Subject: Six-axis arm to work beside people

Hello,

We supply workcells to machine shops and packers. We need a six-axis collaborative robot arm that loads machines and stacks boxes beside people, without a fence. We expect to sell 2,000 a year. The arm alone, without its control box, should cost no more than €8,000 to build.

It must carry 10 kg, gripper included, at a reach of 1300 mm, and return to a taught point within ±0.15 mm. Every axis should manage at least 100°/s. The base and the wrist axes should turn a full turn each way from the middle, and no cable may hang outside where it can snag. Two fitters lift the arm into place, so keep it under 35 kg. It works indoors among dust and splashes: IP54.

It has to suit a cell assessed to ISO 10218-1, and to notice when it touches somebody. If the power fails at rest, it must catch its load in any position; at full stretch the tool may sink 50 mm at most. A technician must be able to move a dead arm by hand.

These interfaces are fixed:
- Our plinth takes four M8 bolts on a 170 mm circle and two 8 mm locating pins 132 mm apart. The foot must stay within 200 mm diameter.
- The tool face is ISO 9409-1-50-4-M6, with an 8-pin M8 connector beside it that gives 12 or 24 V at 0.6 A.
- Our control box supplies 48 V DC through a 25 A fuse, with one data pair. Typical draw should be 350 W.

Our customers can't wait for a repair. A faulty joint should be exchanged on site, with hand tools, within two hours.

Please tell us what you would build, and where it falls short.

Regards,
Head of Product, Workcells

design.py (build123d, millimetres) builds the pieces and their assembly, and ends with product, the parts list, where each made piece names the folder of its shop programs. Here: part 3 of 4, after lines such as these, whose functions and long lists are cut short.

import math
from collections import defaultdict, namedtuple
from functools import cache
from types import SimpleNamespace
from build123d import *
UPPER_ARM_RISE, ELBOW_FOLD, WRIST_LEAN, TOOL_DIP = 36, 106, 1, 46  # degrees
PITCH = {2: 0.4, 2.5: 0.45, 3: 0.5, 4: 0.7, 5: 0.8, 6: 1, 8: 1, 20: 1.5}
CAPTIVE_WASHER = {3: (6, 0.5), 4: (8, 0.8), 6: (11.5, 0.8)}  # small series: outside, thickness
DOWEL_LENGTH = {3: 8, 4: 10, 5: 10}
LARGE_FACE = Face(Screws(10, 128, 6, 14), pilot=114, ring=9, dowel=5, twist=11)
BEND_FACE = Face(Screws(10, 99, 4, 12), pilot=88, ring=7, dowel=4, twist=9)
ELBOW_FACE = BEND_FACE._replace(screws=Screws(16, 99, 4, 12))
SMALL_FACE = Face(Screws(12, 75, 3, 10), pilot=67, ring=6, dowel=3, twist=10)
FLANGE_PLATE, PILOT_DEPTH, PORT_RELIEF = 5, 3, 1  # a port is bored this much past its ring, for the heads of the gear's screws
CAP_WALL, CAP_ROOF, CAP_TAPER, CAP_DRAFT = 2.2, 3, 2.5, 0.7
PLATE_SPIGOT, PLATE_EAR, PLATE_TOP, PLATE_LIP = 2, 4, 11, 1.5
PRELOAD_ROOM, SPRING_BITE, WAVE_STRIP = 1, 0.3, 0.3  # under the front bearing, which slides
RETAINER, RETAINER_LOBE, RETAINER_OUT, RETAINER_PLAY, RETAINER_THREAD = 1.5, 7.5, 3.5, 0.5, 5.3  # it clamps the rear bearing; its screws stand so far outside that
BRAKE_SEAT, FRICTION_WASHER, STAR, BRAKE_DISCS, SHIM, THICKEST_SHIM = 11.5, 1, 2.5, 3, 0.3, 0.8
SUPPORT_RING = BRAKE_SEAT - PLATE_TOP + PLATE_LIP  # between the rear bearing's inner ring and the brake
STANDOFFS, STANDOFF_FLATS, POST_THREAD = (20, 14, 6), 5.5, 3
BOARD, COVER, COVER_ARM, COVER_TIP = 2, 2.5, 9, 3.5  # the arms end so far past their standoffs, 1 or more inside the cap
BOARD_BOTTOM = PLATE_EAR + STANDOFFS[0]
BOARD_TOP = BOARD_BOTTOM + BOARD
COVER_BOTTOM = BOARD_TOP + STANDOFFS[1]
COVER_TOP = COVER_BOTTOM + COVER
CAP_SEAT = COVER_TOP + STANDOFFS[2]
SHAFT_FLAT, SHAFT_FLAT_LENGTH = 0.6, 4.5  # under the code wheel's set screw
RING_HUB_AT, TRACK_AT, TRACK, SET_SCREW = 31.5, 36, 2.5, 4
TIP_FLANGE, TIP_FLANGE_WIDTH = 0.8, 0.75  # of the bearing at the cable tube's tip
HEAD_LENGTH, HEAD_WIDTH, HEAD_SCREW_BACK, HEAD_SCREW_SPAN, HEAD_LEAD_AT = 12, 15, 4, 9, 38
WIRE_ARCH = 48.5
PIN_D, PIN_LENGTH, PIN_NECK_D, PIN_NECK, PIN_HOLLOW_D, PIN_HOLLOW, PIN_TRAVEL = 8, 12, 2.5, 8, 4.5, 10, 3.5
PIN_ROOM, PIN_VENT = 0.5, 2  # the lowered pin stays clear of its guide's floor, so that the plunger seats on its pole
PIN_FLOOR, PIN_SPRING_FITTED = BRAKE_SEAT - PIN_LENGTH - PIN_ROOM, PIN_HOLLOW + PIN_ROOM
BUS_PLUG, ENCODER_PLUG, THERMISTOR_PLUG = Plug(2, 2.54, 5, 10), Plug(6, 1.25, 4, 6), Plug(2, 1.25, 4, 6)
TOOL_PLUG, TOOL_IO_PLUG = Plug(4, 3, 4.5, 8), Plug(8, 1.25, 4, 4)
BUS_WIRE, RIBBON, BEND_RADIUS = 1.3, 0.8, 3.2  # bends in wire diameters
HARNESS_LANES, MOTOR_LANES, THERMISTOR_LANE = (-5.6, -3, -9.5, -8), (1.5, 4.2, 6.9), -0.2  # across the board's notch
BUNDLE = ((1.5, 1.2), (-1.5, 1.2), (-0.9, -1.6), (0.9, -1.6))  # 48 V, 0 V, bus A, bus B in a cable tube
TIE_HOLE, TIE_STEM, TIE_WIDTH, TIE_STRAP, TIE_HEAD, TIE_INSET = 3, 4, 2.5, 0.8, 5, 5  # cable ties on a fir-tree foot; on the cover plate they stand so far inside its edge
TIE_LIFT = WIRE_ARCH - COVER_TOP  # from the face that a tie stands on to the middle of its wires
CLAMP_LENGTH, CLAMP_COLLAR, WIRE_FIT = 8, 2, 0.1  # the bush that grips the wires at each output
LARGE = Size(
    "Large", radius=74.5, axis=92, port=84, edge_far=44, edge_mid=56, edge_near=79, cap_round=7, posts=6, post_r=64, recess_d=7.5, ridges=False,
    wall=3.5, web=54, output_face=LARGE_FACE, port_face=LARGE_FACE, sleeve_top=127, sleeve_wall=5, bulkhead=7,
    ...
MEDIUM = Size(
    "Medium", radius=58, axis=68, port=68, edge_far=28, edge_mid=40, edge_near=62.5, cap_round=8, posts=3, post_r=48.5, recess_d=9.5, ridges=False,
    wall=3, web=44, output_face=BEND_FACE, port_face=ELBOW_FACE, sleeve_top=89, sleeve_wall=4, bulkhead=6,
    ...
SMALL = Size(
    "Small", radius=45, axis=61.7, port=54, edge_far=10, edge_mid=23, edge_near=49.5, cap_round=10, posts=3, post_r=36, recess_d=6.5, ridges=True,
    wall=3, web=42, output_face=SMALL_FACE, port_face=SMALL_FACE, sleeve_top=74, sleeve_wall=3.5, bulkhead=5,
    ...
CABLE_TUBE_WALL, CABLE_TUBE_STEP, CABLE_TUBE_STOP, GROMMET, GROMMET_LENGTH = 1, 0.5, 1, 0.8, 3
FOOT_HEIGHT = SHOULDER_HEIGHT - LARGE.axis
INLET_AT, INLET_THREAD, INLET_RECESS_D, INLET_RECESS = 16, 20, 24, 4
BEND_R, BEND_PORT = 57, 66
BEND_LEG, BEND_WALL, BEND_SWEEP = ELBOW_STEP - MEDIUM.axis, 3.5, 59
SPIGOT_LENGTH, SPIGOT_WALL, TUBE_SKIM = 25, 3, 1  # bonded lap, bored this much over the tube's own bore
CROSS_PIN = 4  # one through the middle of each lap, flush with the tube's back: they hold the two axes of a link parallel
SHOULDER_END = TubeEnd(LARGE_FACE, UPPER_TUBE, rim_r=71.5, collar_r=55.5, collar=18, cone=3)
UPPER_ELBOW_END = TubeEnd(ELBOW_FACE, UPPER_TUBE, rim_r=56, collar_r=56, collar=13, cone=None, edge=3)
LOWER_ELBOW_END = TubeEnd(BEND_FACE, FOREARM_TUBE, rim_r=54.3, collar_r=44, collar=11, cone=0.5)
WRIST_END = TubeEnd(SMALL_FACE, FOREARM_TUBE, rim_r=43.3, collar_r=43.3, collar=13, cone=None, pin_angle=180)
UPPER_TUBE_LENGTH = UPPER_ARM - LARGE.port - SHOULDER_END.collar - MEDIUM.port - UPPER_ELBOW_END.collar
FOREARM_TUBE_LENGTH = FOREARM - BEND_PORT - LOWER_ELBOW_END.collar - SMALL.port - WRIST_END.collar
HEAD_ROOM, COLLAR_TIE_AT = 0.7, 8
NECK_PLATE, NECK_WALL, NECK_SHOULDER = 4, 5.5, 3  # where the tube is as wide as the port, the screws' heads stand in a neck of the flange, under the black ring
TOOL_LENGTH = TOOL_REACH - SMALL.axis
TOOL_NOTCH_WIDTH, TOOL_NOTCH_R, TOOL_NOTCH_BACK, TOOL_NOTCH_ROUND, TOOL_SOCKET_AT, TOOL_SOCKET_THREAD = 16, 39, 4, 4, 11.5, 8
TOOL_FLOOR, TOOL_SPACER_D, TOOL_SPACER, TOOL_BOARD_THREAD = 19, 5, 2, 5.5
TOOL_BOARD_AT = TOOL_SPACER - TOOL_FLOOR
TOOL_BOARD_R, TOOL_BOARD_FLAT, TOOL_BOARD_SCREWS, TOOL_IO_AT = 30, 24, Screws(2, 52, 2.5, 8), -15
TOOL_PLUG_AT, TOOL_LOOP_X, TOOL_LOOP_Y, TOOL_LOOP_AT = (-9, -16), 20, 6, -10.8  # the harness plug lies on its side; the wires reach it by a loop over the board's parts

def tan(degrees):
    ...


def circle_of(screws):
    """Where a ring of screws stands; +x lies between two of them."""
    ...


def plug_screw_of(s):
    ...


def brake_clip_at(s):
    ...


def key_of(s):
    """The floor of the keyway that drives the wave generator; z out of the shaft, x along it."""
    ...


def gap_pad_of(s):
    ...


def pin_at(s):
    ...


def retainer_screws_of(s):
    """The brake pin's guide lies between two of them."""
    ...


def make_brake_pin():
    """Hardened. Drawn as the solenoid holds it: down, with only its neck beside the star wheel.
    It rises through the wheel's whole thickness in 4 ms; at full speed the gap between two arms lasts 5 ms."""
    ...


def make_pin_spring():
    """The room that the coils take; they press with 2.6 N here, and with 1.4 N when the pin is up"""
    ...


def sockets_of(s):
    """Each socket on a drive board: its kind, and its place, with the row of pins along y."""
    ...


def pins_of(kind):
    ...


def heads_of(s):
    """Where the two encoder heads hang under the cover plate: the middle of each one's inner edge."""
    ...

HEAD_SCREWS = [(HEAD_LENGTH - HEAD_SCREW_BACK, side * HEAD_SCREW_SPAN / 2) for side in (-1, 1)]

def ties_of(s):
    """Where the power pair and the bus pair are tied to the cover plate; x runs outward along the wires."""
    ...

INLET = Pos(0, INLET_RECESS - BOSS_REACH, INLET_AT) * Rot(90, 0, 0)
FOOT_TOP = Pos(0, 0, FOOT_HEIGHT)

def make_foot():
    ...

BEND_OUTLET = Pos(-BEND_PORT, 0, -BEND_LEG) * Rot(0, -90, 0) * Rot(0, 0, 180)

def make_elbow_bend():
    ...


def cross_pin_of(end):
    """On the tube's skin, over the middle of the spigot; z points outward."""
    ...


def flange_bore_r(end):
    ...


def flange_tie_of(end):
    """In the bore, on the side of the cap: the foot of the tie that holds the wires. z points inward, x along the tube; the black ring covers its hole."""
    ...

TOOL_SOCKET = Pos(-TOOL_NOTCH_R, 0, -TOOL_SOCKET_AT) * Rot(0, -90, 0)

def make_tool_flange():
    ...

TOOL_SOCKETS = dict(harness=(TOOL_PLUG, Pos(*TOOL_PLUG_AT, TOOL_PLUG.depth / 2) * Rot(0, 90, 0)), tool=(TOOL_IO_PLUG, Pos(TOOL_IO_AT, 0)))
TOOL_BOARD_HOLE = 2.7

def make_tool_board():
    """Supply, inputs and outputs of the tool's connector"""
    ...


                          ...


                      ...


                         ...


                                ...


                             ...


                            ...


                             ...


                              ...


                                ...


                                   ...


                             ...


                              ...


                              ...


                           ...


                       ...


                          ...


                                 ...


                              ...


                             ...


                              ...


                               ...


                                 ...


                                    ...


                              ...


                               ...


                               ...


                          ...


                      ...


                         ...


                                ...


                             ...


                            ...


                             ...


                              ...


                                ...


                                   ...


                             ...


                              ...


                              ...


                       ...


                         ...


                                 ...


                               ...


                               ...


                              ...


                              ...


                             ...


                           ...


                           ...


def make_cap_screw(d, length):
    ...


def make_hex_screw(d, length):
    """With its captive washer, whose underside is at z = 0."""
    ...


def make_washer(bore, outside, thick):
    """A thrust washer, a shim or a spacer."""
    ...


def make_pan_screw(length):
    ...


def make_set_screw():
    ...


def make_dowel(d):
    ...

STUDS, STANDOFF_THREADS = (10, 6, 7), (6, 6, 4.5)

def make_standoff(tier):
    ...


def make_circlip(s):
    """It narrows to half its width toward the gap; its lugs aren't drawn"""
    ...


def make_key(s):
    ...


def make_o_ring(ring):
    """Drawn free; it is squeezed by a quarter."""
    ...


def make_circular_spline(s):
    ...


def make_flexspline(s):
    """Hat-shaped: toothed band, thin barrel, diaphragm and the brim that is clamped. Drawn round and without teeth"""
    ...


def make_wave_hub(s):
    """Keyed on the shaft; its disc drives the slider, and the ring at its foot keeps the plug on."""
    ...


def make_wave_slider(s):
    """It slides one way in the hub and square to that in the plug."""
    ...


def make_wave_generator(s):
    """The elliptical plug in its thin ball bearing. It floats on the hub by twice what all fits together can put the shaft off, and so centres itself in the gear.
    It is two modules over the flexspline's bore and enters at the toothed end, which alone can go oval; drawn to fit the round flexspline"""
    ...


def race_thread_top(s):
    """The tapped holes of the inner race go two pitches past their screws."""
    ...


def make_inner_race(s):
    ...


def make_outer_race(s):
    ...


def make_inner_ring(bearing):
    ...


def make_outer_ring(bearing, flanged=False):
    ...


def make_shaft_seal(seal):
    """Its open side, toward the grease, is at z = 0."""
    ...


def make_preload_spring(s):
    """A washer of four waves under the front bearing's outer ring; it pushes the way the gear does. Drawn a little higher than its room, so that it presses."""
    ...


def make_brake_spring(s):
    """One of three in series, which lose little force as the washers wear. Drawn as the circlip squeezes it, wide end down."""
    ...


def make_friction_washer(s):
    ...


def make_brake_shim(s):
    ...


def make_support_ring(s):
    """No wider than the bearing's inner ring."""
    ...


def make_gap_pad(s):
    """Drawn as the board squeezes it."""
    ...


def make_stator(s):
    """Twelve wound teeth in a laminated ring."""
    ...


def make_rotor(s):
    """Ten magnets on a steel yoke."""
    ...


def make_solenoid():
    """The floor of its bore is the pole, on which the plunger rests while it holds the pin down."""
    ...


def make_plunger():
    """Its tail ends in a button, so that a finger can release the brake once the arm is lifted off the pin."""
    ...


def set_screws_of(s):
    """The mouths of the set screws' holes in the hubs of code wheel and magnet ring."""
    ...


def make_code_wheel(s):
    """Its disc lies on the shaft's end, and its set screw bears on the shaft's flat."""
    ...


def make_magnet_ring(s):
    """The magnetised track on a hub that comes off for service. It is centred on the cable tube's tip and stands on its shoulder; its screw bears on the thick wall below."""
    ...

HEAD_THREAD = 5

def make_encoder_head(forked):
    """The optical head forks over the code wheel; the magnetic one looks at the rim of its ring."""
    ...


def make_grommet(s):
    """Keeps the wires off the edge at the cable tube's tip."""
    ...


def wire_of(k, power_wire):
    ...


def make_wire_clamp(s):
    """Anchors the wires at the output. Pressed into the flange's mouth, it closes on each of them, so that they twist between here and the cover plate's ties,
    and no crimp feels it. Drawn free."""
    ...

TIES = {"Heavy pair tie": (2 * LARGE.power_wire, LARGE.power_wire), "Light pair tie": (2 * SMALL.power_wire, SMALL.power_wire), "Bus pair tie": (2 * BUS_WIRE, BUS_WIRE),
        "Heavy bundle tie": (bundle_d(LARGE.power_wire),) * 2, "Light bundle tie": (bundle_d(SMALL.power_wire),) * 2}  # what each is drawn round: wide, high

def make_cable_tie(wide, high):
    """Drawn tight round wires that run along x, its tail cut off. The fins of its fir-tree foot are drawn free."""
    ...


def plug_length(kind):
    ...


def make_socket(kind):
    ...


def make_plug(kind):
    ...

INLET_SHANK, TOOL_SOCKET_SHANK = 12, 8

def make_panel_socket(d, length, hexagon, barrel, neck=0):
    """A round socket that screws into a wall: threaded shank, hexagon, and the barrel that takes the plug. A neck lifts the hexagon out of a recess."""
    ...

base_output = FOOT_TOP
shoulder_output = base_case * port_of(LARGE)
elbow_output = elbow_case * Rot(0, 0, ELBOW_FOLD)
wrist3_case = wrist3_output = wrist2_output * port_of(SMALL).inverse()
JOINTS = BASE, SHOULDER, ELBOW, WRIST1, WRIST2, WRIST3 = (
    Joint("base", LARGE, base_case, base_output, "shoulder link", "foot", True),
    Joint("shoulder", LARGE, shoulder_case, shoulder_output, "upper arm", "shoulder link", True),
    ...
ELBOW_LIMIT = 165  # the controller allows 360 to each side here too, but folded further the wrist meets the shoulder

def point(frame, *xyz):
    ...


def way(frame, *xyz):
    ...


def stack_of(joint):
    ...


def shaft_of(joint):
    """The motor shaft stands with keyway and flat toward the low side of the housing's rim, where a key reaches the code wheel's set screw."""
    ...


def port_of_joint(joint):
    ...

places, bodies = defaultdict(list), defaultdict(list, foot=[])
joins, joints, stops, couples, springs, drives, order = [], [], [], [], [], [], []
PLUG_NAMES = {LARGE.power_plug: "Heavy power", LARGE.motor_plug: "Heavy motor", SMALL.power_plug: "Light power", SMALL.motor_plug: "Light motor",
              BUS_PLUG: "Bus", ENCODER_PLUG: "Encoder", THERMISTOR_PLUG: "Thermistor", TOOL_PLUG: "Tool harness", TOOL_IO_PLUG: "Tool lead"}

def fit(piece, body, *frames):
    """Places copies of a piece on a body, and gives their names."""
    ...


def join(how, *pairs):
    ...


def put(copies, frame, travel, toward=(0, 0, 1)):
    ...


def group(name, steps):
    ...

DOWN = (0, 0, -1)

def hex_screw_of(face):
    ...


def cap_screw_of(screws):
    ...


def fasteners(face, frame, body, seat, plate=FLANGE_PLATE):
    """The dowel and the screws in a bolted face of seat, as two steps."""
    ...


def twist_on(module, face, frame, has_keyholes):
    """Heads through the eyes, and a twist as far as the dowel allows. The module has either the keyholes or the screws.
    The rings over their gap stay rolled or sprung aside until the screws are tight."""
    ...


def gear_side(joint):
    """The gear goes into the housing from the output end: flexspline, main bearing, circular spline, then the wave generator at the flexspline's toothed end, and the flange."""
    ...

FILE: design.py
def motor_side(joint):
    """The housing with its motor, shaft and brake. The rear bearing is clamped in its plate first; both are then pressed onto the shaft by their inner rings."""
    s, at, top, body, rotor_body, pin_body = joint.size, joint.case, stack_of(joint), joint.case_body, f"{joint.name} rotor", f"{joint.name} brake pin"
    part = lambda name, on, *frames: fit(f"{s.name} {name}", on, *frames)
    up, down = (lambda copies: put(copies, at, s.crown)), (lambda copies: put(copies, at, s.crown, DOWN))
    case, stator, seal = part("housing", body, at), part("stator", body, at), part("motor seal", body, at * Pos(0, 0, s.seat))
    plug = fit("Plug screw", body, at * plug_screw_of(s))
    shaft, rotor = part("motor shaft", rotor_body, shaft_of(joint)), part("rotor", rotor_body, at)
    front, rear = (part("bearing inner ring", rotor_body, at * Pos(0, 0, z)) + part("bearing outer ring", body, at * Pos(0, 0, z)) for z in (s.front_bearing, s.rear_bearing))
    preload, plate = part("preload spring", body, at * Pos(0, 0, s.spring_floor - SPRING_BITE)), part("bearing plate", body, top)
    retainer = part("bearing retainer", body, at * Pos(0, 0, s.rear_bearing - RETAINER))
    retainer_screws = fit(cap_screw_of(s.retainer_screws), body, *[at * Pos(*xy, s.rear_bearing - RETAINER) * Rot(180, 0, 0) for xy in retainer_screws_of(s)])
    pad = part("gap pad", body, top * gap_pad_of(s))
    posts = fit("Long standoff", body, *[top * Rot(0, 0, angle) * Pos(s.post_r, 0, PLATE_EAR) for angle in s.post_angles])
    key, brake_clip = part("key", rotor_body, shaft_of(joint) * key_of(s)), part("circlip", rotor_body, at * Pos(0, 0, brake_clip_at(s)) * Rot(0, 0, 180))
    support = part("support ring", rotor_body, top * Pos(0, 0, BRAKE_SEAT - SUPPORT_RING))
    guide = top * Pos(*pin_at(s), PIN_FLOOR)
    spring, pin = fit("Pin spring", body, guide), fit("Brake pin", pin_body, guide * Pos(0, 0, PIN_ROOM))
    star_at = BRAKE_SEAT + FRICTION_WASHER
    levels = [star_at + STAR + k * s.brake_spring.fitted for k in range(BRAKE_DISCS + 1)]
    washers = [part("friction washer", rotor_body, top * Pos(0, 0, z)) for z in (BRAKE_SEAT, levels[-1])]
    star = part("star wheel", f"{joint.name} star wheel", top * Pos(0, 0, star_at) * Rot(0, 0, s.angles["solenoid"]))
    discs = [part("brake spring", rotor_body, top * Pos(0, 0, levels[k + k % 2]) * Rot(180 * k, 0, 0)) for k in range(BRAKE_DISCS)]
    shim = part("brake shim", rotor_body, top * Pos(0, 0, levels[-1] + FRICTION_WASHER))  # picked from 0.1 to 0.8, until the wheel slips at its torque
    join("glue", (stator, case), (rotor, shaft), (pad, plate))
    join("press", (seal, case), (front, shaft), (rear, shaft), (key, shaft))
    springs.append({"copy": spring[0], "from": [body, point(guide, 0, 0, 0)], "to": [pin_body, point(guide, 0, 0, PIN_SPRING_FITTED)]})
    shield = group(f"{joint.name} bearing plate", [{"put": plate}, *map(down, (rear, retainer, retainer_screws))])
    spindle = group(f"{joint.name} spindle", [{"put": shaft}, down(rotor), down(front), up(shield)])
    steps = [{"put": case}, up(plug), up(stator), down(seal), up(preload), up(spindle), up(posts), {"put": key, "path": [way(shaft_of(joint), s.key + 1, 0, 0), way(at, 0, 0, -s.crown)]},
             *map(up, (spring, pin, support, washers[0], star, *discs, washers[1], shim, brake_clip, pad))]
    return SimpleNamespace(case=case, stator=stator, rotor=rotor, clutch=discs[0] + star, steps=steps)


def connect(kind, board, body, frame):
    """A socket soldered to a board, and the plug in it. The socket's legs aren't drawn"""
    socket, plug = fit(f"{PLUG_NAMES[kind]} socket", body, frame), fit(f"{PLUG_NAMES[kind]} plug", body, frame)
    join("solder", (socket, board))
    join("press", (plug, socket))  # sprung contacts and a latch hold it
    return socket, plug

def cap_end(joint, motor):
    """Lists the joint with its drive. Gives the steps for board, encoders and cover plate, and those that plug it in and close it on the arm."""
    s, at, top, body, rotor_body, pin_body = joint.size, joint.case, stack_of(joint), joint.case_body, f"{joint.name} rotor", f"{joint.name} brake pin"
    part = lambda name, on, *frames: fit(f"{s.name} {name}", on, *frames)
    up = lambda copies: put(copies, at, s.crown)
    on_posts = lambda piece, z: fit(piece, body, *[top * Rot(0, 0, angle) * Pos(s.post_r, 0, z) for angle in s.post_angles])
    board, on_board = part("drive board", body, top * Pos(0, 0, BOARD_BOTTOM)), top * Pos(0, 0, BOARD_TOP)
    sockets, plugs = zip(*[connect(kind, board, body, on_board * frame) for kind, frame in sockets_of(s).values()])
    solenoid, plunger = fit("Solenoid", body, on_board * Pos(*pin_at(s))), fit("Solenoid plunger", pin_body, on_board * Pos(*pin_at(s)))
    wheel, ring = part("code wheel", rotor_body, top), part("magnet ring", joint.output_body, top)
    wheel_screw, ring_screw = (put(fit("Set screw", on, top * frame * Pos(0, 0, -sunk)), top * frame, s.radius)
                               for on, frame, sunk in zip((rotor_body, joint.output_body), set_screws_of(s), (SHAFT_FLAT, 0)))
    optical, absolute = (top * frame for frame in heads_of(s).values())
    fork, head, cover = fit("Optical head", body, optical), fit("Magnetic head", body, absolute), part("cover plate", body, top * Pos(0, 0, COVER_BOTTOM))
    fork_screws, head_screws = (fit("Cap screw M2x6", body, *[frame * Pos(*xy, COVER_TOP) for xy in HEAD_SCREWS]) for frame in (optical, absolute))
    tip = top * Pos(0, 0, COVER_TOP + TIP_FLANGE - s.tip_bearing.width)
    bearing = part("tip outer ring", body, tip) + part("tip inner ring", joint.output_body, tip)
    ties = sum([fit(name, body, top * frame) for name, frame in zip(("Heavy pair tie" if s is LARGE else "Light pair tie", "Bus pair tie"), ties_of(s))], [])
    join("press", (bearing, cover), *[([tie], cover) for tie in ties])
    join("solder", (solenoid, board))  # by two legs that aren't drawn
    electronics = group(f"{joint.name} board", [{"put": board}, up(sum(sockets, [])), up(solenoid + plunger)])
    lid = group(f"{joint.name} cover", [{"put": cover}, up(bearing), put(head, at, s.crown, DOWN), up(head_screws), up(ties)])
    steps = [up(wheel), wheel_screw, up(electronics), up(on_posts("Middle standoff", BOARD_TOP)), up(ring), ring_screw,
             {"put": fork, "path": [way(optical, 4, 0, 0), way(at, 0, 0, s.crown)]}, up(lid), up(fork_screws), up(on_posts("Short standoff", COVER_TOP))]
    closing = [up(sum(plugs, [])), up(part("gasket", body, at)), up(part("cap", body, at)), up(on_posts("Cap fixing screw", CAP_SEAT + CAP_WALL))]

    hinge = {"type": "hinge", "at": point(at, 0, 0, s.axis), "axis": way(at, 0, 0, 1)}
    on, moves = (joint.output_body, body) if joint.stands else (body, joint.output_body)
    span = [-ELBOW_LIMIT - ELBOW_FOLD, ELBOW_LIMIT - ELBOW_FOLD] if joint is ELBOW else [-360, 360]
    brake, onward = f"{joint.name} brake", way(at, 0, 0, -1 if joint.stands else 1)  # the rotor turns the way the output does, seen from the housing
    joints.extend([{"name": joint.name, "on": on, "moves": moves, "range": span, **hinge}, {"name": rotor_body, "on": body, "moves": rotor_body, **hinge, "axis": onward},
                   {"name": f"{joint.name} slip clutch", "on": rotor_body, "moves": f"{joint.name} star wheel", "holds_by": motor.clutch, **hinge},
                   {"name": brake, "type": "slide", "on": body, "moves": pin_body, "at": point(top, *pin_at(s), PLATE_TOP), "axis": way(at, 0, 0, 1),
                    "range": [0, PIN_TRAVEL], "holds_by": solenoid + plunger}])
    # Raised, the pin also stops the star wheel within a third of a turn; the arm then hangs on the slip clutch
    stops.extend({"joint": brake, "at": end, "between": plunger + solenoid} for end in (0, PIN_TRAVEL))
    drives.append({"joint": joint.name, "by": motor.stator + motor.rotor, "rated": s.rated, "peak": s.peak, "speed": s.speed, "brake": True})
    return steps, closing


def module(joint):
    """A whole joint, built, greased, calibrated and run in on the bench. The screws of its port already stand in it, unless a tube's round holes come there."""
    motor = motor_side(joint)
    gear, (steps, closing) = gear_side(joint), cap_end(joint, motor)
    plate = NECK_PLATE if joint in (ELBOW, WRIST1) else FLANGE_PLATE
    port = [] if joint is SHOULDER else fasteners(joint.size.port_face, port_of_joint(joint), joint.case_body, motor.case, plate)
    return SimpleNamespace(whole=group(f"{joint.name} joint", motor.steps + gear + steps + port), case=motor.case, closing=closing)


def tube_end(piece, end, frame, body, tie):
    """A tube's flange with the tie for its wires, as a group; and the step for its cross pin."""
    flange, tie = fit(piece, body, frame), fit(tie, body, frame * flange_tie_of(end))
    pin = fit(f"Dowel {CROSS_PIN}", body, frame * cross_pin_of(end) * Pos(0, 0, -DOWEL_LENGTH[CROSS_PIN]))
    join("press", (pin, flange), (tie, flange))
    both = group(f"{piece.lower()} with tie", [{"put": flange}, {"put": tie, "path": [way(frame, 2 * TIE_STEM, 0, 0), way(frame, 0, 0, -SPIGOT_LENGTH)]}])
    return flange, both, put(pin, frame * cross_pin_of(end), SPIGOT_LENGTH)


def arm(piece, length, body, tie, seat, near, far):
    """A tube, bonded and pinned between its two flanges in a jig, and screwed to seat. Each end is (flange's name, its sizes, its face, its ring)."""
    (near_flange, near_group, near_pin), (far_flange, far_group, far_pin) = (tube_end(name, end, frame, body, tie) for name, end, frame, _ in (near, far))
    (_, end, at, _), travel = near, 2 * SPIGOT_LENGTH
    tube, (near_ring, far_ring) = fit(piece, body, at * Pos(0, 0, end.collar)), (fit(ring, body, frame) for _, _, frame, ring in (near, far))
    join("glue", (tube, near_flange), (tube, far_flange))
    join("snap", (near_ring, near_flange), (far_ring, far_flange))
    link = group(f"{piece.lower()} with flanges", [{"put": tube}, put(near_group, at, travel, DOWN), near_pin, put(far_group, at, travel), far_pin])
    dowel, screws = fasteners(end.face, at, body, seat)
    order.extend([dowel, put(link, at, travel), screws, put(near_ring, at, length + travel), put(far_ring, at, travel)])


def build_up():
    """Six modules, two links and the tool flange, joined from the foot on. The caps go on last, once the wires are fed through and plugged in."""
    base, shoulder, elbow, wrist1, wrist2, wrist3 = modules = [module(joint) for joint in JOINTS]
    foot = fit("Foot", "foot", Location())
    order.extend([{"put": foot}, put(fit("Cable inlet", "foot", INLET), INLET, 2 * INLET_SHANK), *fasteners(LARGE_FACE, FOOT_TOP, "foot", foot),
                  twist_on(base.whole, LARGE_FACE, base_output, True), twist_on(shoulder.whole, LARGE_FACE, shoulder_output, True)])

    arm("Upper tube", UPPER_TUBE_LENGTH, "upper arm", "Heavy bundle tie", shoulder.case, ("Shoulder tube flange", SHOULDER_END, port_of_joint(SHOULDER), "Shoulder end ring"),
        ("Upper elbow flange", UPPER_ELBOW_END, port_of_joint(ELBOW), "Upper elbow ring"))
    order.append(twist_on(elbow.whole, ELBOW_FACE, port_of_joint(ELBOW), False))
    bend = fit("Elbow bend", "forearm", elbow_output)
    order.append(twist_on(group("elbow bend with screws", [{"put": bend}, *fasteners(BEND_FACE, elbow_output, "forearm", bend)]), BEND_FACE, elbow_output, False))

    arm("Forearm tube", FOREARM_TUBE_LENGTH, "forearm", "Light bundle tie", bend, ("Lower elbow flange", LOWER_ELBOW_END, elbow_output * BEND_OUTLET, "Elbow end ring"),
        ("Wrist tube flange", WRIST_END, port_of_joint(WRIST1), "Wrist end ring"))
    order.extend(twist_on(wrist.whole, SMALL_FACE, port_of_joint(joint), False) for joint, wrist in ((WRIST1, wrist1), (WRIST2, wrist2), (WRIST3, wrist3)))

    at, on_board = wrist3_output, wrist3_output * Pos(0, 0, TOOL_BOARD_AT + BOARD)
    tool, board = fit("Tool flange", "tool link", at), fit("Tool board", "tool link", at * Pos(0, 0, TOOL_BOARD_AT))
    sockets, plugs = zip(*[connect(kind, board, "tool link", on_board * frame) for kind, frame in TOOL_SOCKETS.values()])
    screws = fit("Cap screw M2.5x8", "tool link", *[on_board * Pos(*xy) for xy in circle_of(TOOL_BOARD_SCREWS)])
    spacers = fit("Board spacer", "tool link", *[at * Pos(*xy, -TOOL_FLOOR) for xy in circle_of(TOOL_BOARD_SCREWS)])
    join("solder", *[([spacer], board) for spacer in spacers])
    electronics = group("tool electronics", [{"put": board}, put(spacers, at, TOOL_LENGTH, DOWN), put(sum(sockets, []), at, TOOL_LENGTH)])
    steps = [{"put": tool}, put(electronics, at, TOOL_LENGTH), put(screws, at, TOOL_LENGTH), put(fit("Tool socket", "tool link", at * TOOL_SOCKET), at * TOOL_SOCKET, TOOL_LENGTH),
             {"put": plugs[0], "path": [way(at, TOOL_PLUG.height, 0, 0), way(at, 0, 0, TOOL_LENGTH)]}, put(plugs[1], at, TOOL_LENGTH), *fasteners(SMALL_FACE, at, "tool link", tool)]
    order.append(twist_on(group("tool flange with board", steps), SMALL_FACE, at, False))
    order.extend(step for joint in modules for step in joint.closing)


build_up()


# ================================================================ wires
WIRE_COLOURS = ("red plastic", "black plastic", "white plastic", "black plastic")  # 48 V, 0 V, bus A, bus B
PHASE_COLOURS = ("yellow plastic", "green plastic", "blue plastic")


def rounded_way(body, frame, corners, radius):
    """Points and directions along straight runs, with a bend of this radius at each corner."""
    corners = [Vector(*corner) for corner in corners]
    runs = [(b - a).normalized() for a, b in zip(corners, corners[1:])]
    spots = [(corners[0], runs[0])]
    for corner, before, after in zip(corners[1:], runs, runs[1:]):
        back = radius * tan(before.get_angle(after) / 2)
        spots += [(corner - before * back, before), (corner + after * back, after)]
    spots.append((corners[-1], runs[-1]))
    spots = [spot for spot, last in zip(spots, [None, *spots]) if last is None or (spot[0] - last[0]).length > 0.3]
    return [[body, point(frame, *at), way(frame, *along)] for at, along in spots]


def backwards(path):
    return [[body, at, [-v for v in along]] for body, at, along in reversed(path)]


def pin_top(s, role, k):
    kind, frame = sockets_of(s)[role]
    return (frame * Pos(0, pins_of(kind)[k], BOARD_TOP + kind.height)).position


def through_tube(joint, k, d):
    """From its plug, through its tie on the cover plate and down the cable tube to the clamp in the output flange."""
    s, start, (x, y), tie = joint.size, pin_top(joint.size, ("tube_power", "tube_bus")[k // 2], k % 2), BUNDLE[k], ties_of(joint.size)[k // 2]
    held = [(tie * Pos(along, (k % 2 - 0.5) * d, TIE_LIFT)).position for along in (TIE_WIDTH, -TIE_HEAD)]
    arch = rounded_way(joint.case_body, stack_of(joint), [start, (start.X, start.Y, WIRE_ARCH), *held, (x, y, WIRE_ARCH), (x, y, TRACK_AT)], BEND_RADIUS * d)
    return arch + [[joint.output_body, point(joint.output, x, y, z), way(joint.output, *DOWN)] for z in (s.boss, -PILOT_DEPTH - CLAMP_COLLAR)]


def through_port(joint, k, d, end=None):
    """From its plug, through the board's notch and down beside the stator; then to the next joint's clamp, or through the tie of a tube's end."""
    s, start, lane, radius = joint.size, pin_top(joint.size, ("port_power", "port_bus")[k // 2], k % 2), HARNESS_LANES[k], BEND_RADIUS * d
    (x, y), arch = BUNDLE[k], BOARD_TOP + s.power_plug.height + BEND_RADIUS * s.power_wire + k // 2 * 2
    level, side = s.axis - x + (flange_bore_r(end) - TIE_LIFT if end else 0), lane if end else y
    stations = [flange_tie_of(end).position.Z + along for along in (-2 * TIE_WIDTH, TIE_WIDTH)] if end else [-PILOT_DEPTH - CLAMP_COLLAR]
    return (rounded_way(joint.case_body, stack_of(joint), [start, (start.X, start.Y, arch), (s.lane, lane, arch), (s.lane, lane, BOARD_BOTTOM - 1)], radius)
            + rounded_way(joint.case_body, joint.case, [(s.lane, side, level + radius + 1), (s.lane, side, level), *[(s.port + out, y, level) for out in stations]], radius))


def tool_loop(k):
    """From the last clamp round to the plug, with 25 or more of slack: it is plugged in before the tool flange is twisted on."""
    (x, y), lane, plug = BUNDLE[k], pins_of(TOOL_PLUG)[k], Pos(0, 0, TOOL_BOARD_AT + BOARD) * TOOL_SOCKETS["harness"][1]
    end, far = (plug * Pos(0, lane, TOOL_PLUG.height)).position, TOOL_LOOP_X - lane
    corners = [(x, y, -PILOT_DEPTH - CLAMP_COLLAR), (x, y, TOOL_LOOP_AT), (far, TOOL_LOOP_Y - lane, TOOL_LOOP_AT), (far, end.Y, TOOL_LOOP_AT), (end.X + TOOL_PLUG.height, end.Y, end.Z), end]
    return rounded_way("tool link", wrist3_output, corners, BEND_RADIUS * SMALL.power_wire)


def harness(k):
    """One of the four wires, from the inlet to the tool board, hop by hop. Each hop is threaded through its cable tube and clamp and gets both plugs
    on the bench; the plugs at the tube's tip pass the motor shaft, the magnet ring and the tip bearing. A tie or a clamp holds it on both sides of each twist and of each arm tube.
    The wires are fine-stranded torsion wires, twisted together, and lie slack in the tubes and in the foot; they are drawn straight"""
    (x, y), heavy, light = BUNDLE[k], wire_of(k, LARGE.power_wire), wire_of(k, SMALL.power_wire)
    inlet = rounded_way("foot", Location(), [(x, INLET.position.Y + INLET_SHANK, INLET_AT - y), (x, y, INLET_AT - y), (x, y, FOOT_HEIGHT - PILOT_DEPTH - CLAMP_COLLAR)], BEND_RADIUS * heavy)
    level = flange_bore_r(LOWER_ELBOW_END) - TIE_LIFT - BEND_LEG - x
    bend = rounded_way("forearm", elbow_output, [(x, y, -PILOT_DEPTH - CLAMP_COLLAR), (x, y, level), (-BEND_PORT - COLLAR_TIE_AT - TIE_WIDTH, y, level)], BEND_R / 3)
    hops = [(heavy, inlet + backwards(through_tube(BASE, k, heavy))[1:]),
            (heavy, through_port(BASE, k, heavy) + backwards(through_tube(SHOULDER, k, heavy))[1:]),
            (heavy, through_port(SHOULDER, k, heavy, SHOULDER_END) + backwards(through_port(ELBOW, k, heavy, UPPER_ELBOW_END))),
            (light, through_tube(ELBOW, k, light) + bend[1:] + backwards(through_port(WRIST1, k, light, WRIST_END))),
            (light, through_tube(WRIST1, k, light) + backwards(through_port(WRIST2, k, light))[1:]),
            (light, through_tube(WRIST2, k, light) + backwards(through_port(WRIST3, k, light))[1:]),
            (light, through_tube(WRIST3, k, light) + tool_loop(k)[1:])]
    return [{"d": d, "finish": WIRE_COLOURS[k], "through": path} for d, path in hops]


def joint_leads(joint):
    """Three motor phases, the pair from the winding's thermistor, and the two encoders' ribbons."""
    s, top, leads = joint.size, stack_of(joint), []
    for k, lane in enumerate(MOTOR_LANES):
        end, radius, coil = pin_top(s, "motor", k), BEND_RADIUS * s.motor_wire, (math.sqrt(s.winding_r ** 2 - lane ** 2), lane, -PLATE_SPIGOT - 3.5)
        corners = [coil, (s.lane, lane, coil[2]), (s.lane, lane, end.Z + radius), (end.X, end.Y, end.Z + radius), end]
        leads.append({"d": s.motor_wire, "finish": PHASE_COLOURS[k], "through": rounded_way(joint.case_body, top, corners, radius)})
    end, radius = sockets_of(s)["thermistor"][1].position + Vector(0, 0, BOARD_TOP + THERMISTOR_PLUG.height), BEND_RADIUS * RIBBON
    corners = [(s.winding_r, end.Y, coil[2]), (s.lane, end.Y, coil[2]), (s.lane, end.Y, end.Z + radius + 1), (end.X, end.Y, end.Z + radius + 1), end]
    leads.append({"d": RIBBON, "finish": "white plastic", "through": rounded_way(joint.case_body, top, corners, radius)})
    for role, head in heads_of(s).items():
        corners = [(head.position.length + HEAD_LENGTH, 0, HEAD_LEAD_AT), (s.plug_r, 0, HEAD_LEAD_AT), (s.plug_r, 0, BOARD_TOP + ENCODER_PLUG.height)]
        leads.append({"d": RIBBON, "finish": "grey plastic", "through": rounded_way(joint.case_body, top * Rot(0, 0, s.angles[role]), corners, 2 * BEND_RADIUS * RIBBON)})
    return leads


def tool_lead():
    tail, plug, arch = TOOL_SOCKET_SHANK - TOOL_NOTCH_R, TOOL_BOARD_AT + BOARD + TOOL_IO_PLUG.height, -TOOL_SOCKET_AT + 5
    corners = [(tail, 0, -TOOL_SOCKET_AT), (tail + 3, 0, -TOOL_SOCKET_AT), (tail + 8, 0, arch), (TOOL_IO_AT, 0, arch), (TOOL_IO_AT, 0, plug)]
    return {"d": RIBBON, "finish": "grey plastic", "through": rounded_way("tool link", wrist3_output, corners, BEND_RADIUS * RIBBON)}


# ================================================================ materials, and what is bought
GREY, BLUE, BRIGHT = "#77787a paint", "#7fb2dc plastic", "anodised aluminium"


def made(name, material, finish, **more):
    return {name: {"folder": name.lower().replace(" ", "_"), "material": material, "finish": finish, **more}}


def bought(name, sold_as, material, finish, grams, **more):
    """A unit of several materials goes by its chief one"""
    return {name: {"bought": sold_as, "material": material, "finish": finish, "grams": grams, **more}}


def thread(male, d, start, end):
    return {"male": male, "d": d, "pitch": PITCH[d], "from": list(start), "to": list(end)}


GRAMS = {"circular spline": (520, 230, 110), "flexspline": (290, 130, 70), "wave generator": (395, 170, 74), "wave hub": (47, 29, 19), "wave slider": (9, 8, 7),
         "inner race": (780, 370, 160), "outer race": (850, 440, 200), "stator": (1590, 570, 230), "rotor": (520, 180, 65), "code wheel": (16, 11, 8), "magnet ring": (22, 17, 14),
         "key": (2, 1, 0.4), "seal": (5, 4, 3), "ring": (2, 1.5, 1), "disc": (14, 7, 5), "washer": (4, 2.6, 2), "shim": (1.1, 0.7, 0.5), "wave": (0.9, 0.7, 0.6),
         "tip inner ring": (1.5, 1.3, 0.8), "tip outer ring": (2.4, 2.1, 1.3), "gap pad": (0.8, 0.6, 0.3), "support ring": (7.3, 4.7, 2.9), "wire clamp": (1.7, 1.1, 0.7),
         "inner ring": (17, 8, 7), "outer ring": (33, 14, 11)}
SCREW_GRAMS = {3: 0.9, 4: 2.1, 6: 5.8}


def pieces_of(s):
    n, grams = s.name, lambda what: GRAMS[what][(LARGE, MEDIUM, SMALL).index(s)]
    gear = f"strain wave reducer set, hat type, high-torque series, size {s.gear}, 200 in 202 teeth, with an Oldham coupling bored {s.shaft_d}"
    motor = f"frameless servo motor kit {s.stator_d} x {s.stack} with thermistor, 48 V, {3 * s.motor_nm:g} Nm stall, {s.motor_nm} Nm continuous"
    bearing = "deep groove ball bearing {}-2Z/C3, {} x {} x {}".format(s.bearing_name, *s.bearing)
    tip = "flanged ball bearing {}-2Z/C3, {} x {} x {}".format(s.tip_name, *s.tip_bearing)
    races = f"crossed roller bearing for a size {s.gear} gear, {2 * s.gear_r:g} outside, sealed"
    disc = "disc spring DIN 2093 C, {:g} x {:g} x {:g}, {:g} free, {:g} fitted".format(*s.brake_spring)
    taps = [thread(False, s.outer_screws.d, (*at, s.brim_bottom), (*at, s.brim_bottom - 0.6 * s.race_width)) for at in circle_of(s.outer_screws)]
    race_taps = [thread(False, s.inner_screws.d, (*at, s.race_bottom), (*at, race_thread_top(s))) for at in circle_of(s.inner_screws)]
    wheel_tap, ring_tap = ([thread(False, 3, point(frame, 0, 0, 0), point(frame, 0, 0, -SET_SCREW))] for frame in set_screws_of(s))
    return {**made(f"{n} housing", "aluminium A356", GREY), **made(f"{n} cap", "PP", BLUE), **made(f"{n} gasket", "rubber NBR", "black rubber"),
            **made(f"{n} output flange", "aluminium 6061-T6", BRIGHT), **made(f"{n} slide ring", "PTFE", "light grey plastic", flexible=True), **made(f"{n} flat ring", "rubber NBR", "black rubber"),
            **made(f"{n} cable tube", "aluminium 6063-T6", "aluminium"), **made(f"{n} motor shaft", "alloy steel 42CrMo4", "steel"),
            **made(f"{n} bearing plate", "aluminium 6061-T6", "aluminium"), **made(f"{n} star wheel", "steel C45", "blackened steel"),
            **made(f"{n} drive board", "FR4", "green"), **made(f"{n} cover plate", "aluminium 5052-H32", "aluminium"), **made(f"{n} bearing retainer", "stainless steel 304", "stainless steel"),
            **bought(f"{n} circular spline", gear, "ductile iron", "steel", grams("circular spline")),
            **bought(f"{n} flexspline", gear, "alloy steel 42CrMo4", "steel", grams("flexspline")),
            **bought(f"{n} wave generator", gear, "bearing steel 100Cr6", "steel", grams("wave generator")),
            **bought(f"{n} wave hub", gear, "steel C45", "steel", grams("wave hub")), **bought(f"{n} wave slider", gear, "steel C45", "blackened steel", grams("wave slider")),
            f"{n} spline O-ring": {"bought": "ORING {:g}x{:g}".format(*s.spline_ring)}, f"{n} brim O-ring": {"bought": "ORING {:g}x{:g}".format(*s.brim_ring)},
            **bought(f"{n} inner race", races, "bearing steel 100Cr6", "steel", grams("inner race"), threads=race_taps),
            **bought(f"{n} outer race", races, "bearing steel 100Cr6", "steel", grams("outer race"), threads=taps),
            **bought(f"{n} stator", motor, "copper", "copper", grams("stator")), **bought(f"{n} rotor", motor, "steel", "nickel", grams("rotor")),
            **bought(f"{n} bearing inner ring", bearing, "bearing steel 100Cr6", "steel", grams("inner ring")),
            **bought(f"{n} bearing outer ring", bearing, "bearing steel 100Cr6", "steel", grams("outer ring")),
            **bought(f"{n} motor seal", "rotary shaft seal {} x {} x {}".format(*s.motor_seal), "rubber NBR", "black rubber", grams("seal")),
            **bought(f"{n} output seal", "rotary shaft seal {} x {} x {}".format(*s.output_seal), "rubber NBR", "black rubber", grams("seal")),
            **bought(f"{n} key", f"parallel key DIN 6885 A {s.key} x {s.key} x {s.key_length}", "steel C45", "steel", grams("key")),
            **bought(f"{n} circlip", f"circlip DIN 471 {s.shaft_d} x {s.clip.thick}", "spring steel", "blackened steel", grams("ring"), flexible=True),
            **bought(f"{n} preload spring", f"wave washer for a {s.bearing.outside} ball bearing, {s.preload_free} free, {PRELOAD_ROOM} fitted", "spring steel", "blackened steel", grams("wave"), flexible=True),
            **bought(f"{n} brake spring", disc, "spring steel", "blackened steel", grams("disc")),
            **bought(f"{n} friction washer", f"bronze thrust washer {s.brake_d} x {s.washer_d} x {FRICTION_WASHER}", "phosphor bronze", "bronze", grams("washer")),
            **bought(f"{n} support ring", f"hardened support ring {s.brake_d} x {int(s.bearing.land)} x {SUPPORT_RING:g}", "spring steel", "steel", grams("support ring")),
            **bought(f"{n} brake shim", f"shim ring DIN 988 {s.shaft_d} x {s.washer_d} x {SHIM}", "spring steel", "steel", grams("shim")),
            **bought(f"{n} gap pad", "self-adhesive insulating thermal gap pad {} x {}, 5 W/mK, 1.5 free, 1 fitted".format(*s.pad), "silicone", "grey rubber", grams("gap pad")),
            **bought(f"{n} tip inner ring", tip, "bearing steel 100Cr6", "steel", grams("tip inner ring")),
            **bought(f"{n} tip outer ring", tip, "bearing steel 100Cr6", "steel", grams("tip outer ring")),
            **bought(f"{n} grommet", f"nylon cable bush with a collar, for a {s.tube_d - 2 * CABLE_TUBE_WALL} hole", "PA6", "black plastic", round(s.tube_d / 110, 2)),
            **bought(f"{n} wire clamp", f"strain relief bush for four wires, for a {s.tube_d - 2 * CABLE_TUBE_WALL} hole", "rubber NBR", "black rubber", grams("wire clamp")),
            **bought(f"{n} code wheel", f"optical code wheel {2 * s.disc_r} on a hub, 1024 lines", "aluminium 6061-T6", "aluminium", grams("code wheel"), threads=wheel_tap),
            **bought(f"{n} magnet ring", f"magnet ring {2 * s.hub_r:g} on a hub, of an absolute encoder, 19 bit", "steel", "dark grey plastic", grams("magnet ring"), threads=ring_tap)}


def shared_pieces():
    pieces = {**made("Foot", "aluminium A356", "aluminium"), **made("Elbow bend", "aluminium A356", GREY), **made("Tool flange", "aluminium 6061-T6", BRIGHT),
              **made("Tool board", "FR4", "green"), **made("Brake pin", "alloy steel 42CrMo4", "steel"), **made("Pin spring", "spring steel", "steel")}
    for name in ("Upper tube", "Forearm tube"):
        pieces |= made(name, "aluminium 6063-T6", BRIGHT)
    for name in ("Shoulder tube flange", "Upper elbow flange", "Lower elbow flange", "Wrist tube flange"):
        pieces |= made(name, "aluminium 6061-T6", BRIGHT)
    for name in ("Shoulder end ring", "Upper elbow ring", "Elbow end ring", "Wrist end ring"):
        pieces |= made(name, "rubber NBR", "black rubber")
    pieces |= {name: {"bought": f"ISO4762 {name.split()[-1]}"} for name in places if name.startswith("Cap screw M")}
    for face in (LARGE_FACE, BEND_FACE, SMALL_FACE):
        (_, _, d, length), washer = face.screws, CAPTIVE_WASHER[face.screws.d]
        sold_as = "hexagon screw M{}x{}, class 10.9, with a captive washer {} x {}".format(d, length, *washer)
        pieces |= bought(hex_screw_of(face), sold_as, "alloy steel 42CrMo4", "zinc steel", SCREW_GRAMS[d], threads=[thread(True, d, (0, 0, 0), (0, 0, washer[1] - length))])
    for name in TIES:
        pieces |= bought(name, f"cable tie {TIE_WIDTH} wide on a fir-tree foot, for a {TIE_HOLE} hole", "PA6", "black plastic", 0.2, flexible=True)
    pieces |= {f"Dowel {d}": {"bought": f"ISO2338 {d}x{length}"} for d, length in DOWEL_LENGTH.items()}
    pieces |= bought("Board spacer", f"solder-on spacer {TOOL_SPACER_D} x {TOOL_SPACER} for M2.5, tinned", "steel", "nickel", 0.2)
    pieces |= {"Cap fixing screw": {"bought": "ISO7045 M3x6", "finish": "dark grey steel"}, "Plug screw": {"bought": "ISO7045 M3x5"}, "Set screw": {"bought": "ISO4026 M3x4"}}
    for name, length, stud, depth in zip(("Long", "Middle", "Short"), STANDOFFS, STUDS, STANDOFF_THREADS):
        ends = [thread(True, POST_THREAD, (0, 0, 0), (0, 0, -stud)), thread(False, POST_THREAD, (0, 0, length), (0, 0, length - depth))]
        pieces |= bought(f"{name} standoff", f"hexagon standoff M3 x {length}, male-female", "steel", "nickel", round(length / 5, 1), threads=ends)
    for name, grams in (("Solenoid", 11), ("Solenoid plunger", 3)):
        pieces |= bought(name, "push solenoid 12 V 2 W, 14 x 13, 5 N at 3.5 stroke when pulsed with 0.67 A, 4 N held with 0.15 A, board mounting", "steel", "zinc steel", grams)
    taps = [thread(False, 2, (*at, COVER_BOTTOM), (*at, COVER_BOTTOM - HEAD_THREAD)) for at in HEAD_SCREWS]
    pieces |= bought("Optical head", "optical encoder read head 3.3 V, quadrature and index", "PBT-GF30", "#5a4038 plastic", 3, threads=taps)
    pieces |= bought("Magnetic head", "absolute magnetic encoder read head 3.3 V, SPI", "PBT-GF30", "black plastic", 2, threads=taps)
    for kind, name in PLUG_NAMES.items():
        amps, colour = {5.7: 26, 3.96: 10, 3: 8.5}.get(kind.pitch, 2), "green plastic" if kind is BUS_PLUG else "white plastic"
        for half, sold_as in (("socket", "shrouded header"), ("plug", "keyed crimp plug")):
            pieces |= bought(f"{name} {half}", f"{sold_as}, {kind.ways} ways at {kind.pitch}, {amps} A", "PA6", colour, round(kind.depth * plug_length(kind) * kind.height / 1000, 2))
    pieces |= bought("Cable inlet", "round panel connector M20, 2 x 30 A, a bus pair, earth and screen on its shell, IP67", "brass", "black plastic", 25, threads=[thread(True, INLET_THREAD, (0, 0, 0), (0, 0, -INLET_SHANK))])
    pieces |= bought("Tool socket", "round panel connector M8, 8 pins, IP67", "brass", "nickel", 5, threads=[thread(True, TOOL_SOCKET_THREAD, (0, 0, 0), (0, 0, -TOOL_SOCKET_SHANK))])
    return pieces


def copies(name, piece):
    return [place * piece for place in places[name]]


if __name__ == "__main__":
    assembly = Compound(children=[
        *copies("Foot", make_foot()),  # Foot
        *copies("Upper tube", make_upper_tube()),  # Upper tube
        *copies("Forearm tube", make_forearm_tube()),  # Forearm tube
        *copies("Elbow bend", make_elbow_bend()),  # Elbow bend
        *copies("Shoulder tube flange", make_shoulder_tube_flange()),  # Shoulder tube flange
        *copies("Upper elbow flange", make_upper_elbow_flange()),  # Upper elbow flange
        *copies("Lower elbow flange", make_lower_elbow_flange()),  # Lower elbow flange
        *copies("Wrist tube flange", make_wrist_tube_flange()),  # Wrist tube flange
        *copies("Shoulder end ring", make_shoulder_end_ring()),  # Shoulder end ring
        *copies("Upper elbow ring", make_upper_elbow_ring()),  # Upper elbow ring
        *copies("Elbow end ring", make_elbow_end_ring()),  # Elbow end ring
        *copies("Wrist end ring", make_wrist_end_ring()),  # Wrist end ring
        *copies("Tool flange", make_tool_flange()),  # Tool flange
        *copies("Tool board", make_tool_board()),  # Tool board
        *copies("Brake pin", make_brake_pin()),  # Brake pin
        *copies("Pin spring", make_pin_spring()),  # Pin spring
        *copies("Large housing", make_large_housing()),  # Large housing
        *copies("Large cap", make_large_cap()),  # Large cap
        *copies("Large gasket", make_large_gasket()),  # Large gasket
        *copies("Large output flange", make_large_output_flange()),  # Large output flange
        *copies("Large slide ring", make_large_slide_ring()),  # Large slide ring
        *copies("Large flat ring", make_large_flat_ring()),  # Large flat ring
        *copies("Large cable tube", make_large_cable_tube()),  # Large cable tube
        *copies("Large motor shaft", make_large_motor_shaft()),  # Large motor shaft
        *copies("Large bearing plate", make_large_bearing_plate()),  # Large bearing plate
        *copies("Large bearing retainer", make_large_bearing_retainer()),  # Large bearing retainer
        *copies("Large star wheel", make_large_star_wheel()),  # Large star wheel
        *copies("Large drive board", make_large_drive_board()),  # Large drive board
        *copies("Large cover plate", make_large_cover_plate()),  # Large cover plate
        *copies("Large circular spline", make_circular_spline(LARGE)),  # Large circular spline
        *copies("Large flexspline", make_flexspline(LARGE)),  # Large flexspline
        *copies("Large wave generator", make_wave_generator(LARGE)),  # Large wave generator
        *copies("Large wave hub", make_wave_hub(LARGE)),  # Large wave hub
        *copies("Large wave slider", make_wave_slider(LARGE)),  # Large wave slider
        *copies("Large spline O-ring", make_o_ring(LARGE.spline_ring)),  # Large spline O-ring
        *copies("Large brim O-ring", make_o_ring(LARGE.brim_ring)),  # Large brim O-ring
        *copies("Large inner race", make_inner_race(LARGE)),  # Large inner race
        *copies("Large outer race", make_outer_race(LARGE)),  # Large outer race

        *copies("Large stator", make_stator(LARGE)),  # Large stator
        *copies("Large rotor", make_rotor(LARGE)),  # Large rotor
        *copies("Large key", make_key(LARGE)),  # Large key
        *copies("Large circlip", make_circlip(LARGE)),  # Large circlip
        *copies("Large preload spring", make_preload_spring(LARGE)),  # Large preload spring
        *copies("Large brake spring", make_brake_spring(LARGE)),  # Large brake spring
        *copies("Large friction washer", make_friction_washer(LARGE)),  # Large friction washer
        *copies("Large support ring", make_support_ring(LARGE)),  # Large support ring
        *copies("Large brake shim", make_brake_shim(LARGE)),  # Large brake shim
        *copies("Large gap pad", make_gap_pad(LARGE)),  # Large gap pad
        *copies("Large code wheel", make_code_wheel(LARGE)),  # Large code wheel
        *copies("Large magnet ring", make_magnet_ring(LARGE)),  # Large magnet ring
        *copies("Large tip inner ring", make_inner_ring(LARGE.tip_bearing)),  # Large tip inner ring
        *copies("Large tip outer ring", make_outer_ring(LARGE.tip_bearing, flanged=True)),  # Large tip outer ring
        *copies("Large grommet", make_grommet(LARGE)),  # Large grommet
        *copies("Large wire clamp", make_wire_clamp(LARGE)),  # Large wire clamp
        *copies("Large bearing inner ring", make_inner_ring(LARGE.bearing)),  # Large bearing inner ring
        *copies("Large bearing outer ring", make_outer_ring(LARGE.bearing)),  # Large bearing outer ring
        *copies("Large motor seal", make_shaft_seal(LARGE.motor_seal)),  # Large motor seal
        *copies("Large output seal", make_shaft_seal(LARGE.output_seal)),  # Large output seal
        *copies("Medium housing", make_medium_housing()),  # Medium housing
        *copies("Medium cap", make_medium_cap()),  # Medium cap
        *copies("Medium gasket", make_medium_gasket()),  # Medium gasket
        *copies("Medium output flange", make_medium_output_flange()),  # Medium output flange
        *copies("Medium slide ring", make_medium_slide_ring()),  # Medium slide ring
        *copies("Medium flat ring", make_medium_flat_ring()),  # Medium flat ring
        *copies("Medium cable tube", make_medium_cable_tube()),  # Medium cable tube
        *copies("Medium motor shaft", make_medium_motor_shaft()),  # Medium motor shaft
        *copies("Medium bearing plate", make_medium_bearing_plate()),  # Medium bearing plate
        *copies("Medium bearing retainer", make_medium_bearing_retainer()),  # Medium bearing retainer
        *copies("Medium star wheel", make_medium_star_wheel()),  # Medium star wheel
        *copies("Medium drive board", make_medium_drive_board()),  # Medium drive board
        *copies("Medium cover plate", make_medium_cover_plate()),  # Medium cover plate
        *copies("Medium circular spline", make_circular_spline(MEDIUM)),  # Medium circular spline
        *copies("Medium flexspline", make_flexspline(MEDIUM)),  # Medium flexspline
        *copies("Medium wave generator", make_wave_generator(MEDIUM)),  # Medium wave generator
        *copies("Medium wave hub", make_wave_hub(MEDIUM)),  # Medium wave hub
        *copies("Medium wave slider", make_wave_slider(MEDIUM)),  # Medium wave slider
        *copies("Medium spline O-ring", make_o_ring(MEDIUM.spline_ring)),  # Medium spline O-ring
        *copies("Medium brim O-ring", make_o_ring(MEDIUM.brim_ring)),  # Medium brim O-ring
        *copies("Medium inner race", make_inner_race(MEDIUM)),  # Medium inner race
        *copies("Medium outer race", make_outer_race(MEDIUM)),  # Medium outer race
        *copies("Medium stator", make_stator(MEDIUM)),  # Medium stator
        *copies("Medium rotor", make_rotor(MEDIUM)),  # Medium rotor
        *copies("Medium key", make_key(MEDIUM)),  # Medium key
        *copies("Medium circlip", make_circlip(MEDIUM)),  # Medium circlip
        *copies("Medium preload spring", make_preload_spring(MEDIUM)),  # Medium preload spring
        *copies("Medium brake spring", make_brake_spring(MEDIUM)),  # Medium brake spring
        *copies("Medium friction washer", make_friction_washer(MEDIUM)),  # Medium friction washer
        *copies("Medium support ring", make_support_ring(MEDIUM)),  # Medium support ring
        *copies("Medium brake shim", make_brake_shim(MEDIUM)),  # Medium brake shim
        *copies("Medium gap pad", make_gap_pad(MEDIUM)),  # Medium gap pad
        *copies("Medium code wheel", make_code_wheel(MEDIUM)),  # Medium code wheel
        *copies("Medium magnet ring", make_magnet_ring(MEDIUM)),  # Medium magnet ring
        *copies("Medium tip inner ring", make_inner_ring(MEDIUM.tip_bearing)),  # Medium tip inner ring
        *copies("Medium tip outer ring", make_outer_ring(MEDIUM.tip_bearing, flanged=True)),  # Medium tip outer ring
        *copies("Medium grommet", make_grommet(MEDIUM)),  # Medium grommet
        *copies("Medium wire clamp", make_wire_clamp(MEDIUM)),  # Medium wire clamp
        *copies("Medium bearing inner ring", make_inner_ring(MEDIUM.bearing)),  # Medium bearing inner ring
        *copies("Medium bearing outer ring", make_outer_ring(MEDIUM.bearing)),  # Medium bearing outer ring
        *copies("Medium motor seal", make_shaft_seal(MEDIUM.motor_seal)),  # Medium motor seal
        *copies("Medium output seal", make_shaft_seal(MEDIUM.output_seal)),  # Medium output seal
        *copies("Small housing", make_small_housing()),  # Small housing
        *copies("Small cap", make_small_cap()),  # Small cap
        *copies("Small gasket", make_small_gasket()),  # Small gasket
        *copies("Small output flange", make_small_output_flange()),  # Small output flange
        *copies("Small slide ring", make_small_slide_ring()),  # Small slide ring
        *copies("Small flat ring", make_small_flat_ring()),  # Small flat ring
        *copies("Small cable tube", make_small_cable_tube()),  # Small cable tube
        *copies("Small motor shaft", make_small_motor_shaft()),  # Small motor shaft
        *copies("Small bearing plate", make_small_bearing_plate()),  # Small bearing plate
        *copies("Small bearing retainer", make_small_bearing_retainer()),  # Small bearing retainer
        *copies("Small star wheel", make_small_star_wheel()),  # Small star wheel
        *copies("Small drive board", make_small_drive_board()),  # Small drive board
        *copies("Small cover plate", make_small_cover_plate()),  # Small cover plate
        *copies("Small circular spline", make_circular_spline(SMALL)),  # Small circular spline
        *copies("Small flexspline", make_flexspline(SMALL)),  # Small flexspline
        *copies("Small wave generator", make_wave_generator(SMALL)),  # Small wave generator
        *copies("Small wave hub", make_wave_hub(SMALL)),  # Small wave hub
        *copies("Small wave slider", make_wave_slider(SMALL)),  # Small wave slider
        *copies("Small spline O-ring", make_o_ring(SMALL.spline_ring)),  # Small spline O-ring
        *copies("Small brim O-ring", make_o_ring(SMALL.brim_ring)),  # Small brim O-ring
        *copies("Small inner race", make_inner_race(SMALL)),  # Small inner race
        *copies("Small outer race", make_outer_race(SMALL)),  # Small outer race
        *copies("Small stator", make_stator(SMALL)),  # Small stator
        *copies("Small rotor", make_rotor(SMALL)),  # Small rotor
        *copies("Small key", make_key(SMALL)),  # Small key
        *copies("Small circlip", make_circlip(SMALL)),  # Small circlip
        *copies("Small preload spring", make_preload_spring(SMALL)),  # Small preload spring
        *copies("Small brake spring", make_brake_spring(SMALL)),  # Small brake spring
        *copies("Small friction washer", make_friction_washer(SMALL)),  # Small friction washer
        *copies("Small support ring", make_support_ring(SMALL)),  # Small support ring
        *copies("Small brake shim", make_brake_shim(SMALL)),  # Small brake shim
        *copies("Small gap pad", make_gap_pad(SMALL)),  # Small gap pad
        *copies("Small code wheel", make_code_wheel(SMALL)),  # Small code wheel
        *copies("Small magnet ring", make_magnet_ring(SMALL)),  # Small magnet ring
        *copies("Small tip inner ring", make_inner_ring(SMALL.tip_bearing)),  # Small tip inner ring
        *copies("Small tip outer ring", make_outer_ring(SMALL.tip_bearing, flanged=True)),  # Small tip outer ring
        *copies("Small grommet", make_grommet(SMALL)),  # Small grommet
        *copies("Small wire clamp", make_wire_clamp(SMALL)),  # Small wire clamp
        *copies("Small bearing inner ring", make_inner_ring(SMALL.bearing)),  # Small bearing inner ring
        *copies("Small bearing outer ring", make_outer_ring(SMALL.bearing)),  # Small bearing outer ring
        *copies("Small motor seal", make_shaft_seal(SMALL.motor_seal)),  # Small motor seal
        *copies("Small output seal", make_shaft_seal(SMALL.output_seal)),  # Small output seal
        *copies("Solenoid", make_solenoid()),  # Solenoid
        *copies("Solenoid plunger", make_plunger()),  # Solenoid plunger
        *copies("Optical head", make_encoder_head(True)),  # Optical head
        *copies("Magnetic head", make_encoder_head(False)),  # Magnetic head
        *copies("Heavy power socket", make_socket(LARGE.power_plug)),  # Heavy power socket
        *copies("Heavy power plug", make_plug(LARGE.power_plug)),  # Heavy power plug
        *copies("Heavy motor socket", make_socket(LARGE.motor_plug)),  # Heavy motor socket
        *copies("Heavy motor plug", make_plug(LARGE.motor_plug)),  # Heavy motor plug
        *copies("Light power socket", make_socket(SMALL.power_plug)),  # Light power socket
        *copies("Light power plug", make_plug(SMALL.power_plug)),  # Light power plug
        *copies("Light motor socket", make_socket(SMALL.motor_plug)),  # Light motor socket
        *copies("Light motor plug", make_plug(SMALL.motor_plug)),  # Light motor plug
        *copies("Bus socket", make_socket(BUS_PLUG)),  # Bus socket
        *copies("Bus plug", make_plug(BUS_PLUG)),  # Bus plug
        *copies("Encoder socket", make_socket(ENCODER_PLUG)),  # Encoder socket
        *copies("Encoder plug", make_plug(ENCODER_PLUG)),  # Encoder plug
        *copies("Thermistor socket", make_socket(THERMISTOR_PLUG)),  # Thermistor socket
        *copies("Thermistor plug", make_plug(THERMISTOR_PLUG)),  # Thermistor plug
        *copies("Tool harness socket", make_socket(TOOL_PLUG)),  # Tool harness socket
        *copies("Tool harness plug", make_plug(TOOL_PLUG)),  # Tool harness plug
        *copies("Tool lead socket", make_socket(TOOL_IO_PLUG)),  # Tool lead socket
        *copies("Tool lead plug", make_plug(TOOL_IO_PLUG)),  # Tool lead plug
        *copies("Cable inlet", make_panel_socket(INLET_THREAD, INLET_SHANK, 4, 4, INLET_RECESS)),  # Cable inlet
        *copies("Tool socket", make_panel_socket(TOOL_SOCKET_THREAD, TOOL_SOCKET_SHANK, 2, 5)),  # Tool socket
        *copies("Heavy pair tie", make_cable_tie(*TIES["Heavy pair tie"])),  # Heavy pair tie
        *copies("Light pair tie", make_cable_tie(*TIES["Light pair tie"])),  # Light pair tie
        *copies("Bus pair tie", make_cable_tie(*TIES["Bus pair tie"])),  # Bus pair tie
        *copies("Heavy bundle tie", make_cable_tie(*TIES["Heavy bundle tie"])),  # Heavy bundle tie
        *copies("Light bundle tie", make_cable_tie(*TIES["Light bundle tie"])),  # Light bundle tie
        *copies("Long standoff", make_standoff(0)),  # Long standoff
        *copies("Middle standoff", make_standoff(1)),  # Middle standoff
        *copies("Short standoff", make_standoff(2)),  # Short standoff
        *copies("Hex screw M6x14", make_hex_screw(6, 14)),  # Hex screw M6x14
        *copies("Hex screw M4x12", make_hex_screw(4, 12)),  # Hex screw M4x12
        *copies("Hex screw M3x10", make_hex_screw(3, 10)),  # Hex screw M3x10
        *copies("Cap screw M5x40", make_cap_screw(5, 40)),  # Cap screw M5x40
        *copies("Cap screw M5x20", make_cap_screw(5, 20)),  # Cap screw M5x20
        *copies("Cap screw M4x35", make_cap_screw(4, 35)),  # Cap screw M4x35
        *copies("Cap screw M4x16", make_cap_screw(4, 16)),  # Cap screw M4x16
        *copies("Cap screw M3x30", make_cap_screw(3, 30)),  # Cap screw M3x30
        *copies("Cap screw M3x12", make_cap_screw(3, 12)),  # Cap screw M3x12
        *copies("Cap screw M2.5x8", make_cap_screw(2.5, 8)),  # Cap screw M2.5x8
        *copies("Cap screw M2.5x6", make_cap_screw(2.5, 6)),  # Cap screw M2.5x6
        *copies("Cap screw M2x6", make_cap_screw(2, 6)),  # Cap screw M2x6
        *copies("Board spacer", make_washer(TOOL_BOARD_HOLE, TOOL_SPACER_D, TOOL_SPACER)),  # Board spacer
        *copies("Dowel 5", make_dowel(5)),  # Dowel 5
        *copies("Dowel 4", make_dowel(4)),  # Dowel 4
        *copies("Dowel 3", make_dowel(3)),  # Dowel 3
        *copies("Cap fixing screw", make_pan_screw(6)),  # Cap fixing screw
        *copies("Plug screw", make_pan_screw(5)),  # Plug screw
        *copies("Set screw", make_set_screw()),  # Set screw
    ])

    product = {
        "name": "Six-axis collaborative robot arm, 1300 mm reach, 10 kg payload",
        "yearly": 2000,
        "pieces": {**shared_pieces(), **pieces_of(LARGE), **pieces_of(MEDIUM), **pieces_of(SMALL)},
        "bodies": bodies, "joins": joins, "joints": joints, "stops": stops, "couples": couples, "springs": springs, "drives": drives,
        "tools": [{"on": "Tool flange-1", "at": point(wrist3_output, 0, 0, -TOOL_LENGTH), "payload_kg": 10}],
